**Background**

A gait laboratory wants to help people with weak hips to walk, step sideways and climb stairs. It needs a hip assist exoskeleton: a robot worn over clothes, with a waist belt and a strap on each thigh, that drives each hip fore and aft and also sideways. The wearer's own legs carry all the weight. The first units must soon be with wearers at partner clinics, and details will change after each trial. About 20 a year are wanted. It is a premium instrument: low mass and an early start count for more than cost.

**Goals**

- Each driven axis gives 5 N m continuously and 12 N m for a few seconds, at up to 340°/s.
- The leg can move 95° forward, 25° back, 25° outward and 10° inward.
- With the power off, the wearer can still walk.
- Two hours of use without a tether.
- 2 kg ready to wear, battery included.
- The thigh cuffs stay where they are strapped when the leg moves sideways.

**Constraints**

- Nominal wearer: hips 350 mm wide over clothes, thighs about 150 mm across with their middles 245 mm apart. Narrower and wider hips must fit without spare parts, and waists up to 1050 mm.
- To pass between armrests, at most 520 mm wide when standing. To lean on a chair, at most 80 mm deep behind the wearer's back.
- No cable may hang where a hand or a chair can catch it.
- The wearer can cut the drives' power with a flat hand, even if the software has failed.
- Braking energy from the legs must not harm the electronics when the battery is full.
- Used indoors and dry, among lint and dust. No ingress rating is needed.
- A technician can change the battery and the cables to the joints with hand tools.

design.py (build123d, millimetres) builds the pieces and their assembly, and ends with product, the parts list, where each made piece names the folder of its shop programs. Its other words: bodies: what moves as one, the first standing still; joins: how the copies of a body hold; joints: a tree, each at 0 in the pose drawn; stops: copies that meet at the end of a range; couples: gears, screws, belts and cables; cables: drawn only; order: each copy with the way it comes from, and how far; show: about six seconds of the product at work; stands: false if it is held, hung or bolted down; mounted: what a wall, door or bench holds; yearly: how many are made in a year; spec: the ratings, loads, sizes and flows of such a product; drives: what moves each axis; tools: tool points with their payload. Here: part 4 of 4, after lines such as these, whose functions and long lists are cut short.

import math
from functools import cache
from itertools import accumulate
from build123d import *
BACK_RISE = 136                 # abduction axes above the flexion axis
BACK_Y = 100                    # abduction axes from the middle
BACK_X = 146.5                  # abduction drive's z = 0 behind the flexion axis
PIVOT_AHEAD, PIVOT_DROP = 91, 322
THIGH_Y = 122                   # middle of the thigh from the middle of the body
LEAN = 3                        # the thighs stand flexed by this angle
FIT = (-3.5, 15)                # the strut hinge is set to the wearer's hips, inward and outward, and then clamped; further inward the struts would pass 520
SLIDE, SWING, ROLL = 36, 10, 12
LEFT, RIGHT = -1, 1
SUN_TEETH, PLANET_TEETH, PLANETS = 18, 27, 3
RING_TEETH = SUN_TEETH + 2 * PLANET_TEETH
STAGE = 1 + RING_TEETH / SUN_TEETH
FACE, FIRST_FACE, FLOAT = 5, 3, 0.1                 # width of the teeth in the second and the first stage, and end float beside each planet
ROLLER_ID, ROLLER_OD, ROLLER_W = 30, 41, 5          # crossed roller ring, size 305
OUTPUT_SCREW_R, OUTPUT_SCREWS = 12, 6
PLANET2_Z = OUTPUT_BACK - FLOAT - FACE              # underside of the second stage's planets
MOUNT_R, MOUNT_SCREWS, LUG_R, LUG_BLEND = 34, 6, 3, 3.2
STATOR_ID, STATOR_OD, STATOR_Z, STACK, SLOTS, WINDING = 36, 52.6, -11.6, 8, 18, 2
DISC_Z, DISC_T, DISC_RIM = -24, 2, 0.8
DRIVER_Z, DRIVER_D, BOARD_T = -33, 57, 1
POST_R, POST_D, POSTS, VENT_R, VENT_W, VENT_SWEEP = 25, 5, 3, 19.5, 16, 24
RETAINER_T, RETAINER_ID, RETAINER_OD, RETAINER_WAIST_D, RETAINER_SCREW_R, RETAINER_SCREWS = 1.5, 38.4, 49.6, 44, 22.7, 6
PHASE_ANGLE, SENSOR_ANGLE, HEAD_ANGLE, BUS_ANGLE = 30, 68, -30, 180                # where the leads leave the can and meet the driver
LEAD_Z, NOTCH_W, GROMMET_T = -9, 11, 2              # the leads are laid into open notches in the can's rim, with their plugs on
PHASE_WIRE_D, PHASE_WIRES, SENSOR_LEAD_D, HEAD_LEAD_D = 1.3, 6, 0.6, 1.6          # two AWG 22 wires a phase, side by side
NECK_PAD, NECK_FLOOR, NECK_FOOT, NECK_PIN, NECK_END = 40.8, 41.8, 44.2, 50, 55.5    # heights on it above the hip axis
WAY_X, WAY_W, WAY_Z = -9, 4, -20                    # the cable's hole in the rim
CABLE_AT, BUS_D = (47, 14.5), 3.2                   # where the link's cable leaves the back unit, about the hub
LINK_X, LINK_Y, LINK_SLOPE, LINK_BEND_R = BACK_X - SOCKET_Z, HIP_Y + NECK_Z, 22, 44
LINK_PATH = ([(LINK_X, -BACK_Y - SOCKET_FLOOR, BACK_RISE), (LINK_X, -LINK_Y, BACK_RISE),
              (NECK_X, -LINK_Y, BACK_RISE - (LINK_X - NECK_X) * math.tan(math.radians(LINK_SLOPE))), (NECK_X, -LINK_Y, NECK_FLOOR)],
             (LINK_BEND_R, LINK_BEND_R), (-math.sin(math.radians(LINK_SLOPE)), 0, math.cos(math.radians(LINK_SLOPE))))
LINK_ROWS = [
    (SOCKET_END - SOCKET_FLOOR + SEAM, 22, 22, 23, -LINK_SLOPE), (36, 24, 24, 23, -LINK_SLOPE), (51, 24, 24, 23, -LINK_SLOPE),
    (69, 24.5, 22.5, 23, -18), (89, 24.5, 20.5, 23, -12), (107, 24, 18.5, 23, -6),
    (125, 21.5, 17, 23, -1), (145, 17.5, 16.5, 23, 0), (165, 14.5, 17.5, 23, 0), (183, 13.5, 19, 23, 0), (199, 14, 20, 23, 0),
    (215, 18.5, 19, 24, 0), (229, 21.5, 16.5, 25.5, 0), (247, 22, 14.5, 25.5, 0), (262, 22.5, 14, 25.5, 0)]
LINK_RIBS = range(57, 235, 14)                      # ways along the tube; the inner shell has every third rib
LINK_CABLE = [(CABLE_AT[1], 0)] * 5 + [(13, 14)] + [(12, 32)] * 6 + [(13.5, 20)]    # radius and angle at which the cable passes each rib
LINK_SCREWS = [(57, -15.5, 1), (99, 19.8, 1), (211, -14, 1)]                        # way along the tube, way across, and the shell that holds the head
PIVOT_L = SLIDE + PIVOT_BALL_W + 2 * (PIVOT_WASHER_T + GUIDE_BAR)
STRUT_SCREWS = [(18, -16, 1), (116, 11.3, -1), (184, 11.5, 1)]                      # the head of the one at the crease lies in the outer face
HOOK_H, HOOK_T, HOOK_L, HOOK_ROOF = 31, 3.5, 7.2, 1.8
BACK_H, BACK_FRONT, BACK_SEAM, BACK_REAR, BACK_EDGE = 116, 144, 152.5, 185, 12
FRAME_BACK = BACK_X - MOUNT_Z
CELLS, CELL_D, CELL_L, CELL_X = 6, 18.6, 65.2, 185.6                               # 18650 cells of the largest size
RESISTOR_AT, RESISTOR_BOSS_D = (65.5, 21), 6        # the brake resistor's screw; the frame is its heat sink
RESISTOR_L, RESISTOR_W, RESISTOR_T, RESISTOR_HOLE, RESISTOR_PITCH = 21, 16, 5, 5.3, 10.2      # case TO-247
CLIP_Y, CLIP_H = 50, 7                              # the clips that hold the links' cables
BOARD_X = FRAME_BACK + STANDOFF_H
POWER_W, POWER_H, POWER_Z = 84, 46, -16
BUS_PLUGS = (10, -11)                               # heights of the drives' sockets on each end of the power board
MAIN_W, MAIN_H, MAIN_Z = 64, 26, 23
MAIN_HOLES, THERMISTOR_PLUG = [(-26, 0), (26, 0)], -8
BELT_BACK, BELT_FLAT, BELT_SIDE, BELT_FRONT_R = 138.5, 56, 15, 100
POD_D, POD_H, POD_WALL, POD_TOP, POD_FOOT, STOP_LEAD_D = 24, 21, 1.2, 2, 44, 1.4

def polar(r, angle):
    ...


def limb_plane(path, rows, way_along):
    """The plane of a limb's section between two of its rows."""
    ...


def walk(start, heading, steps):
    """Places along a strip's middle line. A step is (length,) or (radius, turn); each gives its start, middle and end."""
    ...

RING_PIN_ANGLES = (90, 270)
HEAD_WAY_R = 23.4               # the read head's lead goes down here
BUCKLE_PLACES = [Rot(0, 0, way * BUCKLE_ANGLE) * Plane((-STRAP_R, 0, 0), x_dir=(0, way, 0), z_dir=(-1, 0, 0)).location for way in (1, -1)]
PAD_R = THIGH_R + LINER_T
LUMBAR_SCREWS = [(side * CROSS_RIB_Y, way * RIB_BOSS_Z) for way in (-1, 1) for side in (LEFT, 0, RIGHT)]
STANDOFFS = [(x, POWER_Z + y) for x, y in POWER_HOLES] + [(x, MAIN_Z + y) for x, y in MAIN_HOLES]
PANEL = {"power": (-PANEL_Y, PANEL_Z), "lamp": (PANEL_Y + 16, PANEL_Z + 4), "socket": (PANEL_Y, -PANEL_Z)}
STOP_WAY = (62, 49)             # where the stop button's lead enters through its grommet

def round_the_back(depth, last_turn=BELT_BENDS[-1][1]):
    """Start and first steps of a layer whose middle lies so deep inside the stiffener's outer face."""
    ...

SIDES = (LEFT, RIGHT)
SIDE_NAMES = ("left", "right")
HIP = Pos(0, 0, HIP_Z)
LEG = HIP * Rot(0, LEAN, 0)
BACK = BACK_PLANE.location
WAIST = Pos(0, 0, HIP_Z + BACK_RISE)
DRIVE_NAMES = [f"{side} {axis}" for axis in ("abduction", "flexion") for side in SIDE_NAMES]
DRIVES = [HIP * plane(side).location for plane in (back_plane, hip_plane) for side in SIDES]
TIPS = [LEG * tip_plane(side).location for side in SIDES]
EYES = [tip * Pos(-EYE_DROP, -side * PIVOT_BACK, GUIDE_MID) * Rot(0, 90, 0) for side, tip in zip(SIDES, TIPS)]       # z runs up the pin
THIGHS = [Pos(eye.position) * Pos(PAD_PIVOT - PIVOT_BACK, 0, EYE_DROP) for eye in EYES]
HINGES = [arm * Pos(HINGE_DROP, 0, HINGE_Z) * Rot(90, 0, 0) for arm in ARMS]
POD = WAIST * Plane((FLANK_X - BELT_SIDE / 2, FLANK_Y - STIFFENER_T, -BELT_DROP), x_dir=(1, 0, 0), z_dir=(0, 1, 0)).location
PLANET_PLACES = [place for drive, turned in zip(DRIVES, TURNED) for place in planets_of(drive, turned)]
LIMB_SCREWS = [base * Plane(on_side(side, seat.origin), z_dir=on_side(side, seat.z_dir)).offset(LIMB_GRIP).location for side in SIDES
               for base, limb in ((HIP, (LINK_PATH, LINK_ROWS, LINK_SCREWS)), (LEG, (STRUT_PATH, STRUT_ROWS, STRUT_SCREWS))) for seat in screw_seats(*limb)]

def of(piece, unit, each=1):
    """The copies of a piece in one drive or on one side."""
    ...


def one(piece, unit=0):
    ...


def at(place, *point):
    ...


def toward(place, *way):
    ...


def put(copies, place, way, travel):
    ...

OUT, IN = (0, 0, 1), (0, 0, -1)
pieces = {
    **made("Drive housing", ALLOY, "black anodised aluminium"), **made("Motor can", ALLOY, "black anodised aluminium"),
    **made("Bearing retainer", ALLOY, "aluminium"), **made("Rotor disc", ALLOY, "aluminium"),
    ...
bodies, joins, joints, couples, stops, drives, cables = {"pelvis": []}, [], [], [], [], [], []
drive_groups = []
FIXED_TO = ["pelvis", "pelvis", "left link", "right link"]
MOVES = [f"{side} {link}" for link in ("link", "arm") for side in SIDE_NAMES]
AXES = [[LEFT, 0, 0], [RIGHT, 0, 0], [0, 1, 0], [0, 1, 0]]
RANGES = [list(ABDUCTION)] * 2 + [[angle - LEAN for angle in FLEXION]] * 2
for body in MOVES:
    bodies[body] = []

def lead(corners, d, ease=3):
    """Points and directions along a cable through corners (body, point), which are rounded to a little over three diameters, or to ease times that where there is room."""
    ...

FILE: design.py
for k, (name, drive, fixed, moves, axis) in enumerate(zip(DRIVE_NAMES, DRIVES, FIXED_TO, MOVES, AXES)):
    mine = lambda piece, each=1: of(piece, k, each)
    (housing_k,), (can_k,), (ring_k,), (disc_k,), (first_k,), (output_k,) = map(mine, ("Drive housing", "Motor can", "Ring gear", "Rotor disc", "First carrier", "Output carrier"))
    suns, wheels = mine("First sun") + mine("Sun gear"), mine("First planet", PLANETS) + mine("Planet gear", PLANETS)
    bushes, ball_outers, ball_inners = mine("First bush", PLANETS) + mine("Planet bush", PLANETS), mine("Ball outer ring", 2), mine("Ball inner ring", 2)
    bushed = [{"group": f"{name} planet {j + 1}", "steps": [{"put": [wheels[j]]}, put(bushes[j], drive, OUT, 8)]} for j in range(2 * PLANETS)]
    planets = [step for group in bushed for step in (group, put(f"@{group['group']}", drive, OUT, 25))]
    carried = one("Abduction hub", k) if k < 2 else one("Thigh arm", k - 2)
    bodies[fixed] += [housing_k, can_k, ring_k, *mine("Ring pin", 2), *mine("Stator"), *mine("Can screw", 2), *mine("Bearing retainer"), *mine("Retainer screw", RETAINER_SCREWS),
                      *mine("Read head"), *mine("Grommet", 2), *mine("Driver board"), *mine("Driver screw", POSTS), *mine("Roller outer ring"), *ball_outers, *mine("Bumper", 2)]
    bodies[moves] += [carried, output_k, *mine("Roller inner ring"), *mine("Output pin", PLANETS), *mine("Code ring"), *mine("Output seal"), *mine("Output screw", OUTPUT_SCREWS)]
    bodies[f"{name} rotor"] = [disc_k, *mine("Magnet ring"), *mine("Encoder magnet"), *mine("Wave washer"), *ball_inners, suns[0]]
    bodies[f"{name} carrier"] = [first_k, *mine("First pin", PLANETS), suns[1]]
    joins += [[ring_k, housing_k, "glue"], *([pin, housing_k, "press"] for pin in mine("Ring pin", 2)), [one("Stator", k), housing_k, "glue"],
              [one("Read head", k), one("Bearing retainer", k), "glue"], [ball_outers[0], housing_k, "press"], [ball_outers[1], can_k, "press"],
              *([grommet_k, can_k, "glue"] for grommet_k in mine("Grommet", 2)),
              [one("Magnet ring", k), disc_k, "glue"], [one("Encoder magnet", k), disc_k, "glue"], [suns[0], disc_k, "press"],
              [suns[1], first_k, "press"], *([pin, first_k, "press"] for pin in mine("First pin", PLANETS)),
              *([pin, output_k, "press"] for pin in (*mine("Output pin", PLANETS), *mine("Roller inner ring"))),
              [one("Code ring", k), carried, "glue"], [one("Output seal", k), one("Code ring", k), "glue"],
              *([bumper_k, ("Back frame-1", "Back frame-1", "Left hip housing-1", "Right hip housing-1")[k], "glue"] for bumper_k in mine("Bumper", 2))]
    joints += [{"name": name, "type": "hinge", "on": fixed, "moves": moves, "at": at(drive, 0, 0, -ROLLER_W / 2), "axis": axis, "range": RANGES[k]},
               {"name": f"{name} carrier", "type": "hinge", "on": fixed, "moves": f"{name} carrier", "at": at(drive, 0, 0, PLANET2_Z), "axis": axis},
               {"name": f"{name} rotor", "type": "hinge", "on": fixed, "moves": f"{name} rotor", "at": at(drive, 0, 0, DISC_Z), "axis": axis}]
    for stage, driver_joint, rides_on, sun_joint in ((1, name, moves, f"{name} carrier"), (0, f"{name} carrier", f"{name} carrier", f"{name} rotor")):
        for j in range(stage * PLANETS, (stage + 1) * PLANETS):
            wheel = f"{name} planet {j + 1}"
            bodies[wheel] = [wheels[j], bushes[j]]
            joins.append([bushes[j], wheels[j], "press"])
            joints.append({"name": wheel, "type": "hinge", "on": rides_on, "moves": wheel, "at": at(PLANET_PLACES[2 * PLANETS * k + j], 0, 0, (FIRST_FACE, FACE)[stage] / 2), "axis": axis})
            couples.append({"follows": wheel, "drive": driver_joint, "ratio": -RING_TEETH / PLANET_TEETH, "between": [wheels[j], ring_k], "planet": True})
        couples.append({"follows": sun_joint, "drive": driver_joint, "ratio": STAGE, "between": [suns[stage], wheels[stage * PLANETS]], "planet": True})
    # 0.25 and 0.6 N m at the motor, 25 to 1 at 80 %
    drives.append({"joint": name, "by": [one("Stator", k), one("Magnet ring", k)], "rated": 5, "peak": 12, "speed": 340, "brake": False})
    drive_groups.append({"group": f"{name} drive", "steps": [
        {"put": [housing_k]}, put([ball_inners[0], ball_outers[0]], drive, IN, 8), put(ring_k, drive, OUT, 25),
        *(put(pin, drive, (*polar(1, angle), 0), 25) for pin, angle in zip(mine("Ring pin", 2), RING_PIN_ANGLES)),
        put(mine("Stator"), drive, IN, 20), *planets[:2 * PLANETS],
        {"group": f"{name} first stage", "steps": [{"put": [first_k]}, put(suns[1], drive, OUT, 8), put(mine("First pin", PLANETS), drive, IN, 8)]},
        put(f"@{name} first stage", drive, OUT, 25), *planets[2 * PLANETS:],
        {"group": f"{name} output", "steps": [{"put": [output_k]}, put(mine("Output pin", PLANETS), drive, IN, 16),
                                              put(mine("Roller inner ring") + mine("Roller outer ring"), drive, OUT, 12)]},
        put(f"@{name} output", drive, OUT, 20), put(mine("Bearing retainer"), drive, OUT, 8), put(mine("Retainer screw", RETAINER_SCREWS), drive, OUT, 10),
        put(mine("Read head"), drive, OUT, 8),
        {"group": f"{name} rotor", "steps": [{"put": [disc_k]}, put(suns[0], drive, OUT, 8), put(mine("Encoder magnet"), drive, IN, 6), put(mine("Magnet ring"), drive, OUT, 14)]},
        put(f"@{name} rotor", drive, IN, 20), put(mine("Wave washer"), drive, IN, 8),
        {"group": f"{name} can", "steps": [{"put": [can_k]}, put([ball_inners[1], ball_outers[1]], drive, OUT, 30), put(mine("Grommet", 2), drive, OUT, 8)]},
        put(f"@{name} can", drive, IN, 30), put(mine("Can screw", 2), drive, OUT, 12), put(mine("Driver board"), drive, IN, 8), put(mine("Driver screw", POSTS), drive, IN, 8)]})
    on_drive = lambda angle, corners, aside=0: [(fixed, at(drive * Rot(0, 0, angle), r, aside, z)) for r, z in corners]
    plug_z, beside = DRIVER_Z + 1.2, (PHASE_WIRES * PHASE_WIRE_D + SENSOR_LEAD_D) / 2
    round_the_can = [(STATOR_OD / 2 - 1, LEAD_Z), (36.5, LEAD_Z), (36.5, plug_z)]
    cables += [lead(on_drive(PHASE_ANGLE, [*round_the_can, (POST_R, plug_z)]), PHASE_WIRE_D, 1.1),
               lead(on_drive(PHASE_ANGLE, round_the_can, beside) + on_drive(SENSOR_ANGLE, [(34, plug_z), (POST_R, plug_z)]), SENSOR_LEAD_D, 2),
               lead(on_drive(HEAD_ANGLE, [(HEAD_WAY_R, RETAINER_T), (HEAD_WAY_R, LEAD_Z), (37.5, LEAD_Z), (37.5, plug_z), (POST_R, plug_z)]), HEAD_LEAD_D, 1.1)]

PLUG_X = FRAME_BACK + CLIP_H
SIDE_GROUPS = []
for k, (side, name) in enumerate(zip(SIDES, SIDE_NAMES)):
    mine = lambda piece, each=1: of(piece, k, each)
    link_k, strut_k, housing_k, cover_k, guide_k = (f"{name.title()} {piece}-1" for piece in ("link", "strut", "hip housing", "hub cover", "pad guide"))
    link_shells, strut_shells = ([f"{name.title()} {half} {limb} shell-1" for half in ("outer", "inner")] for limb in ("link", "strut"))
    (hub_k,), (arm_k,), (leaf_k,), (pivot_k,), (ball_k,), (pad_k,), (strap_k,) = map(mine, ("Abduction hub", "Thigh arm", "Hinge leaf", "Pivot pin", "Pivot ball", "Thigh pad", "Thigh strap"))
    back, hip, tip, eye, link_pins, strut_pins = DRIVES[k], DRIVES[k + 2], TIPS[k], EYES[k], mine("Link pin", 2), mine("Strut pin", 2)
    shims, washers, tapes, buckles = mine("Friction shim", 4), mine("Pivot washer", 2), mine("Loop tape") + mine("Hook tape"), mine("Buckle", 2)
    on_link, on_limbs = len(LINK_SCREWS), len(LINK_SCREWS + STRUT_SCREWS)
    screws = mine("Limb screw", on_limbs)
    screwed = [put(screw, place, OUT, 15) for screw, place in zip(screws, LIMB_SCREWS[k * on_limbs:])]
    bodies[f"{name} link"] += [link_k, *link_shells, *screws[:on_link], cover_k, *mine("Cable grommet"), housing_k, *link_pins, *mine("Link screw", MOUNT_SCREWS), *mine("Hip cover")]
    bodies[f"{name} arm"] += [*mine("Hip cap"), *mine("Clamp screw")]
    bodies[f"{name} strut"] = [strut_k, *strut_shells, *screws[on_link:], leaf_k, *shims, *strut_pins, guide_k, pivot_k, *washers]
    bodies[f"{name} pad ball"] = [ball_k]
    bodies[f"{name} pad"] = [pad_k, *mine("Pivot bush"), *mine("Pad liner"), *buckles, strap_k, *tapes]
    joins += [*([piece, link_k, "glue"] for piece in (hub_k, housing_k)), [link_pins[0], hub_k, "glue"], [link_pins[1], housing_k, "glue"],
              *([piece, strut_k, "glue"] for piece in (leaf_k, guide_k)), [strut_pins[0], leaf_k, "glue"], [strut_pins[1], guide_k, "glue"],
              [cover_k, hub_k, "glue"], [one("Cable grommet", k), cover_k, "glue"], [one("Hub felt", k), "Front shell-1", "glue"],
              [one("Hip cover", k), housing_k, "snap"], [one("Hip cap", k), arm_k, "snap"], [one("Cable clip", k), "Back frame-1", "glue"],
              *([shim, leaf_k, "glue"] for shim in shims), *([piece, guide_k, "glue"] for piece in (pivot_k, *washers)),
              [one("Pivot bush", k), pad_k, "press"], [one("Pad liner", k), pad_k, "glue"],
              *([buckle_k, pad_k, "snap"] for buckle_k in buckles), *([piece, strap_k, "sew"] for piece in (buckles[side == LEFT], *tapes))]
    # The hinge is set to the wearer once and clamped, so the abduction drive pushes the thigh sideways. Slide and swivel are free, and the thigh holds them as drawn
    joints += [{"name": f"{name} strut hinge", "type": "hinge", "on": f"{name} arm", "moves": f"{name} strut", "at": at(HINGES[k], 0, 0, 0), "axis": toward(LEG, side, 0, 0),
                "range": list(FIT), "holds_by": [arm_k, shims[0]]},
               {"name": f"{name} pad slide", "type": "slide", "on": f"{name} strut", "moves": f"{name} pad ball", "at": at(eye, 0, 0, 0), "axis": toward(eye, 0, 0, 1000),
                "range": [0, SLIDE], "holds_by": "load"},
               {"name": f"{name} pad swivel", "type": "ball", "on": f"{name} pad ball", "moves": f"{name} pad", "at": at(eye, 0, 0, 0), "axis": [side, 0, 0],
                "range": {"tilt": [LEAN - SWING, SWING - LEAN], "lean": [LEAN - SWING, SWING - LEAN], "turn": [-ROLL, ROLL]}, "holds_by": "load"}]
    stops += [*({"joint": f"{name} strut hinge", "at": angle, "between": [leaf_k, arm_k]} for angle in FIT),
              *({"joint": f"{name} pad slide", "at": way, "between": [ball_k, washer]} for way, washer in zip((0, SLIDE), washers))]
    closed = lambda shells, place, x, z: [put(shell, place, Vector(way * x, way * side, way * z).normalized(), 60) for shell, way in zip(shells, (1, -1))]
    SIDE_GROUPS += [
        {"group": f"{name} link", "steps": [
            {"put": [link_k]}, *closed(link_shells, HIP, 0.25, 0.08), *screwed[:on_link],
            {"group": f"{name} hub", "steps": [{"put": [hub_k]}, put(mine("Code ring"), back, IN, 8), put(mine("Output seal"), back, IN, 8),
                                               put(cover_k, back, OUT, 30), put(mine("Cable grommet"), back, OUT, 8)]},
            put(f"@{name} hub", back, (-1, 0, 0), 45), put(link_pins[0], HIP, OUT, 25),
            {"group": f"{name} hip housing", "steps": [{"put": [housing_k]}, put(of("Bumper", k + 2, 2), hip, OUT, 8)]},
            put(f"@{name} hip housing", HIP, IN, 25), put(link_pins[1], hip, IN, 25),
            drive_groups[k + 2], put(f"@{name} flexion drive", hip, IN, 45), put(mine("Link screw", MOUNT_SCREWS), hip, OUT, 15), put(mine("Hip cover"), hip, IN, 15)]},
        put(f"@{name} link", back, OUT, 30), put(mine("Output screw", OUTPUT_SCREWS), back, OUT, 15),
        {"group": f"{name} arm", "steps": [{"put": [arm_k]}, put(of("Code ring", k + 2), hip, IN, 10), put(of("Output seal", k + 2), hip, IN, 10)]},
        put(f"@{name} arm", hip, OUT, 12), put(of("Output screw", k + 2, OUTPUT_SCREWS), hip, OUT, 15), put(mine("Hip cap"), hip, OUT, 15),
        {"group": f"{name} strut", "steps": [
            {"put": [strut_k]}, *closed(strut_shells, LEG, -0.15, -0.2), *screwed[on_link:],
            {"group": f"{name} leaf", "steps": [{"put": [leaf_k]}, put(shims, LEG, OUT, 15)]}, put(f"@{name} leaf", LEG, OUT, 25), put(strut_pins[0], hip, IN, 20),
            put(guide_k, tip, OUT, 20), put(strut_pins[1], LEG, (1, 0, 0), 20), put(washers, LEG, (1, 0, 0), 10),
            {"group": f"{name} pad", "steps": [{"put": [pad_k]}, put([*mine("Pivot bush"), ball_k], HIP, OUT, 10), put(mine("Pad liner"), HIP, (1, 0, 0), 20),
                                               *({"put": [buckle_k], "path": [toward(seat, HOOK_L + 0.15, 0, 0), toward(seat, 0, 0, 7)]} for buckle_k, seat in zip(buckles, BUCKLE_PLACES))]},
            put(f"@{name} pad", LEG, (1, 0, 0), 20), put(pivot_k, eye, OUT, PIVOT_L + 2)]},
        put(f"@{name} strut", LEG, IN, 15), put(mine("Clamp screw"), HINGES[k], OUT, 45),
        *({"put": [piece], "in_place": "threaded"} for piece in (strap_k, *tapes))]
    # to the abduction drive; and under it, through a slack loop and down the link to the flexion drive
    in_back = lambda corners: [("pelvis", at(BACK, side * x, y, z)) for x, y, z in corners]
    driver_x, high, low = BACK_X - DRIVER_Z - BUS_D / 2 - 0.2, POWER_Z + BUS_PLUGS[0], POWER_Z + BUS_PLUGS[1]
    cables.append(lead(in_back([(POWER_W / 2 - 3, high, PLUG_X), (58, high, PLUG_X), (62.5, 0, driver_x), (BACK_Y - POST_R, 0, driver_x)]), BUS_D))
    beside_tube = [limb_plane(LINK_PATH, LINK_ROWS, way).from_local_coords(polar(*notch)) for way, notch in zip(LINK_RIBS, LINK_CABLE)]
    cables.append(lead([
        *in_back([(POWER_W / 2 - 3, low, PLUG_X), (64, low, PLUG_X), (80, -44, 164), (108, -46, 166)]),
        *[(None, at(BACK, side * x, y, z)) for x, y, z in ((146, -24, 176), (BACK_Y + CABLE_AT[0], CABLE_AT[1], 174))],
        *[(f"{name} link", at(HIP, x, side * (BACK_Y + CABLE_AT[0]), BACK_RISE + CABLE_AT[1])) for x in (BACK_FRONT, LINK_X)],
        *[(f"{name} link", at(HIP, x, -side * y, z)) for x, y, z in beside_tube],
        *[(f"{name} link", at(hip, x, -side * y, z)) for x, y, z in ((WAY_X, NECK_END, WAY_Z), (WAY_X, 33.5, WAY_Z), (*polar(39, 145), -27),
                                                                      (*polar(39, 174), DRIVER_Z + 1.8), (*polar(POST_R, BUS_ANGLE), DRIVER_Z + 1.8))]], BUS_D, 1.2))

on_pelvis = lambda corners, d: lead([("pelvis", at(BACK, *corner)) for corner in corners], d)
WIRE_X = BOARD_X + BOARD_T + 1.1
LAMP_X, LAMP_Y = PANEL["lamp"]
# Rails: 21.6 V, 15 A from the cells through their protection board, AWG 16 wires and the power board's fuse; switched 21.6 V to the drivers, each limited to 7.5 A
# behind a 10 A fuse of its own, with the pack's 15 A shared out by the main board, cut by the stop button and by the controller's enable line; 21.6 V behind a 1 A fuse to the power button and the converter;
# 5 V, 1 A from the power board to the main board; 3.3 V made on the main board and on each driver.
# What the legs feed back charges the cells; if these refuse it, a chopper on the power board lays the brake resistor across the rail at 29 V. That takes 124 W, against
# the 47 W of two hips at rated torque and 114 W at their peak. The frame soaks the heat up. The main board then holds all drives' return to 70 W together, and cuts it back from 50 C at the resistor's thermistor.
# Each motor takes its three phases (7.5 A peak) from the driver on its can by a flat lead of six AWG 22 wires, on two contacts a phase. The rotor's encoder is on that
# driver, and the read head's six-core lead and the winding's thermistor plug into it; the driver cuts its current back from 80 C in the winding.
# Each driver has a four-core bus cable (AWG 20 in thin ETFE for power, to suit the 10 A fuse, AWG 28 for CAN) from the power board. Stop button, power button and charging socket plug into the
# power board, the lamp into the main board, which carries the inertial sensor and the radio for the insoles. There are no brakes and no fan.
# The links' cables and the stop button's lead are threaded through their grommets before their contacts are pushed into the plugs; all others are laid in with their plugs on.
on_belt = lambda turn: tuple(list(walk((BELT_BACK + 2, 0), 90, round_the_back(-2, turn)[1]))[-1][-1].position)[:2]
cables += [
    on_pelvis([(0, CELL_L / 2 + 1.7, CELL_X - 7), (0, CELL_L / 2 + 1.7, 166), (0, 12, 166), (0, 0, PLUG_X + 0.7), (0, POWER_Z + 6, PLUG_X + 0.7)], BUS_D),
    on_pelvis([(*PANEL["power"], BACK_REAR - 16), (*PANEL["power"], 161), (-48, 22, 163), (-15, 14, 162), (-15, 9, WIRE_X), (-15, 4, WIRE_X)], STOP_LEAD_D),
    # The stop button's lead is sewn along the belt
    lead([("pelvis", at(POD, 2, 0, POD_H - 16)), ("pelvis", at(POD, POD_D / 2 - 2, 0, 2.5)), ("pelvis", at(POD, POD_D, 0, 2.5)),
          *(("pelvis", at(WAIST, *on_belt(turn), rise)) for turn, rise in ((52, 0), (42, 4), (32, 8), (22, 12), (12, 18), (5, 26))),
          *(("pelvis", at(BACK, *corner)) for corner in ((*STOP_WAY, 137), (*STOP_WAY, 161), (54, 21, 162), (15, 14, 162), (15, 9, WIRE_X), (15, 4, WIRE_X)))], STOP_LEAD_D),
    *(on_pelvis([(LAMP_X + 2 * way, LAMP_Y, BACK_REAR - 5), (LAMP_X + 2 * way, LAMP_Y, 172), (80 + way, 48 + way, 162), (15 - way, 48 + way, 161),
                 (15 - way, 41, WIRE_X), (15 - way, 33, WIRE_X)], 0.9) for way in (-0.625, 0.625)),
    on_pelvis([(*PANEL["socket"], BACK_REAR - 13), (*PANEL["socket"], 168), (58, -49, 168), (14, -51, 160), (14, -42, WIRE_X), (14, -36, WIRE_X)], 1.6),
    on_pelvis([(-14, MAIN_Z + 10, WIRE_X), (-14, 41, WIRE_X), (-14, 41, 167.5), (-14, -45, 167.5), (-14, -45, WIRE_X), (-14, -36, WIRE_X)], 1.6),
    *(on_pelvis([*((RESISTOR_AT[0] - RESISTOR_L + 2, RESISTOR_AT[1] - way * RESISTOR_PITCH / 2, z) for z in (FRAME_BACK + RESISTOR_T / 2 + 0.4, 166)),
                 (16.5 + way, -4, 166), (16.5 + way, -4, WIRE_X), (16.5 + way, -11, WIRE_X)], PHASE_WIRE_D) for way in (-1, 1)),
    on_pelvis([(RESISTOR_AT[0] - 10.5, RESISTOR_AT[1], WIRE_X), (43, RESISTOR_AT[1], WIRE_X), *((x, MAIN_Z + THERMISTOR_PLUG, WIRE_X) for x in (37, MAIN_W / 2 - 3))], 1),
]
STRIPS = of("Cell strip", 0, CELLS - 1)
joins += [["Lumbar gasket-1", "Front shell-1", "glue"], ["Lead grommet-1", "Front shell-1", "glue"],
          *([copy, "Rear cover-1", "glue"] for copy in ("Battery well-1", *of("Shell insert", 0, 6))), *([copy, "Battery well-1", "press"] for copy in of("Lid insert", 0, 4)),
          *([one("Cell", k), other, "glue"] for k in range(CELLS) for other in (one("Cell insulator", k), *of("Cell holder", 0, 2))),
          *([strip_k, one("Cell", k + j), "weld"] for k, strip_k in enumerate(STRIPS) for j in (0, 1)),
          ["Cell tab-1", "Cell-1", "weld"], ["Cell tab-2", one("Cell", CELLS - 1), "weld"], ["Cell tab-1", "Protection board-1", "solder"], ["Cell tab-2", "Protection board-1", "solder"],
          *([pad_k, "Battery lid-1", "glue"] for pad_k in of("Cell pad", 0, 2)), ["Status lamp-1", "Rear cover-1", "glue"],
          ["Waist belt-1", "Belt stiffener-1", "sew"], ["Lead flap-1", "Waist belt-1", "sew"], ["Lumbar cushion-1", "Waist belt-1", "glue"], ["Stop pod-1", "Waist belt-1", "sew"],
          ["Waist belt-1", "Clasp socket-1", "sew"], ["Waist belt-1", "Clasp plug-1", "sew"]]

order = [
    {"put": ["Back frame-1"]}, put(of("Bumper", 0, 4), BACK, IN, 8),
    *(step for k in (0, 1) for step in (drive_groups[k], put(f"@{DRIVE_NAMES[k]} drive", BACK, OUT, 15), put(of("Frame screw", k, MOUNT_SCREWS), BACK, IN, 15))),
    *(put(f"{piece}-1", BACK, OUT, 35) for piece in ("Brake resistor", "Brake thermistor", "Resistor screw")), put(of("Standoff", 0, len(STANDOFFS)), BACK, OUT, 35),
    put(["Power board-1", "Main board-1"], BACK, OUT, 35), put(of("Board screw", 0, len(STANDOFFS)), BACK, OUT, 35), put(of("Cable clip", 0, 2), BACK, OUT, 35),
    put("Front shell-1", BACK, IN, 15), put(["Lumbar gasket-1", "Lead grommet-1", *of("Hub felt", 0, 2)], BACK, IN, 15),
    *SIDE_GROUPS, put("Lumbar plate-1", BACK, IN, 15), put(of("Lumbar screw", 0, len(LUMBAR_SCREWS)), BACK, IN, 15),
    {"group": "rear cover", "steps": [
        {"put": ["Rear cover-1"]}, put(of("Shell insert", 0, 6), BACK, IN, 8),
        {"group": "well", "steps": [{"put": ["Battery well-1"]}, put(of("Lid insert", 0, 4), BACK, OUT, 8)]}, put("@well", BACK, IN, 40),
        put(["Power button-1", "Charging socket-1"], BACK, OUT, 25), put(["Panel nut-2", "Panel nut-3", "Status lamp-1"], BACK, IN, 40)]},
    put("@rear cover", BACK, OUT, 40), put(of("Shell screw", 0, 6), BACK, IN, 15),
    {"group": "belt", "steps": [
        {"put": ["Belt stiffener-1", "Clasp socket-1", "Clasp plug-1"]}, {"put": ["Waist belt-1"], "in_place": "threaded"}, put("Lead flap-1", BACK, IN, 20), put("Lumbar cushion-1", BACK, IN, 20),
        {"group": "stop", "steps": [{"put": ["Stop pod-1"]}, put("Stop button-1", POD, OUT, 25), put("Panel nut-1", POD, IN, 25)]}, put("@stop", POD, OUT, 10)]},
    {"put": ["@belt"], "path": [[-15, 0, 0], [0, 0, 130]]},
    put(of("Belt washer", 0, 4), BACK, IN, 10), put(of("Belt screw", 0, 4), BACK, IN, 25),
    {"group": "battery", "steps": [
        {"put": ["Cell holder-1"]},
        *(step for k in range(CELLS) for step in ({"group": f"cell {k + 1}", "steps": [{"put": [one("Cell", k)]}, put(one("Cell insulator", k), HIP, (IN, OUT)[k % 2], 5)]},
                                                  put(f"@cell {k + 1}", HIP, OUT, 12))),
        put("Cell holder-2", HIP, OUT, 12), put(STRIPS[0::2], HIP, IN, 5), put([*STRIPS[1::2], "Cell tab-1", "Cell tab-2"], HIP, OUT, 5), put("Protection board-1", HIP, OUT, 8)]},
    put("@battery", BACK, OUT, 20),
    {"group": "lid", "steps": [{"put": ["Battery lid-1"]}, put(of("Cell pad", 0, 2), BACK, IN, 15)]},
    put("@lid", BACK, OUT, 15), put(of("Lid screw", 0, 4), BACK, OUT, 20)]


def stride(left, right, left_out=0, right_out=0):
    """The pads stay where they are strapped to the thighs."""
    move = {}
    for name, flexion, out in zip(SIDE_NAMES, (left, right), (left_out, right_out)):
        rest = Vector(THIGH_Y - BACK_Y, -PIVOT_DROP)
        thigh = (rest - Vector(0, BACK_RISE)).rotate(Axis.Z, out) + Vector(0, BACK_RISE)
        move |= {f"{name} flexion": flexion - LEAN, f"{name} abduction": out, f"{name} pad slide": max(round(thigh.length - rest.length), 0),
                 f"{name} pad swivel.turn": round(math.copysign(thigh.get_angle(rest), out)) - out}
    return move


product = {
    "name": "Hip assist exoskeleton",
    "yearly": 20,
    "pieces": pieces, "bodies": bodies, "joins": joins, "joints": joints, "couples": couples, "stops": stops, "drives": drives, "cables": cables, "order": order,
    # The pads push on the thighs; the wearer's pelvis bears all weight, so there is no payload
    "tools": [{"on": one("Thigh pad", k), "at": at(thigh, -PAD_R, 0, 0), "payload_kg": 0} for k, thigh in enumerate(THIGHS)],
    "stands": False, "mounted": ["Waist belt-1", "Belt stiffener-1"],
    "show": [{"move": stride(32, -20, 4, -2), "seconds": 0.7}, {"move": stride(-20, 32, -2, 4), "seconds": 0.9}, {"move": stride(32, -20, 4, -2), "seconds": 0.9},
             {"move": stride(3, 3, 25, 0), "seconds": 0.8}, {"move": stride(3, 3, 0, 25), "seconds": 0.8}, {"move": stride(70, -10, 3, 0), "seconds": 0.8},
             {"move": stride(90, 90, 5, 5), "seconds": 0.9}, {"move": stride(LEAN, LEAN), "seconds": 0.9}],
    "spec": {"grams": 2000, "volts": 21.6, "run_hours": 2,
             "loads": [{"joint": name, "newton_metres": 12} for name in DRIVE_NAMES]},
}
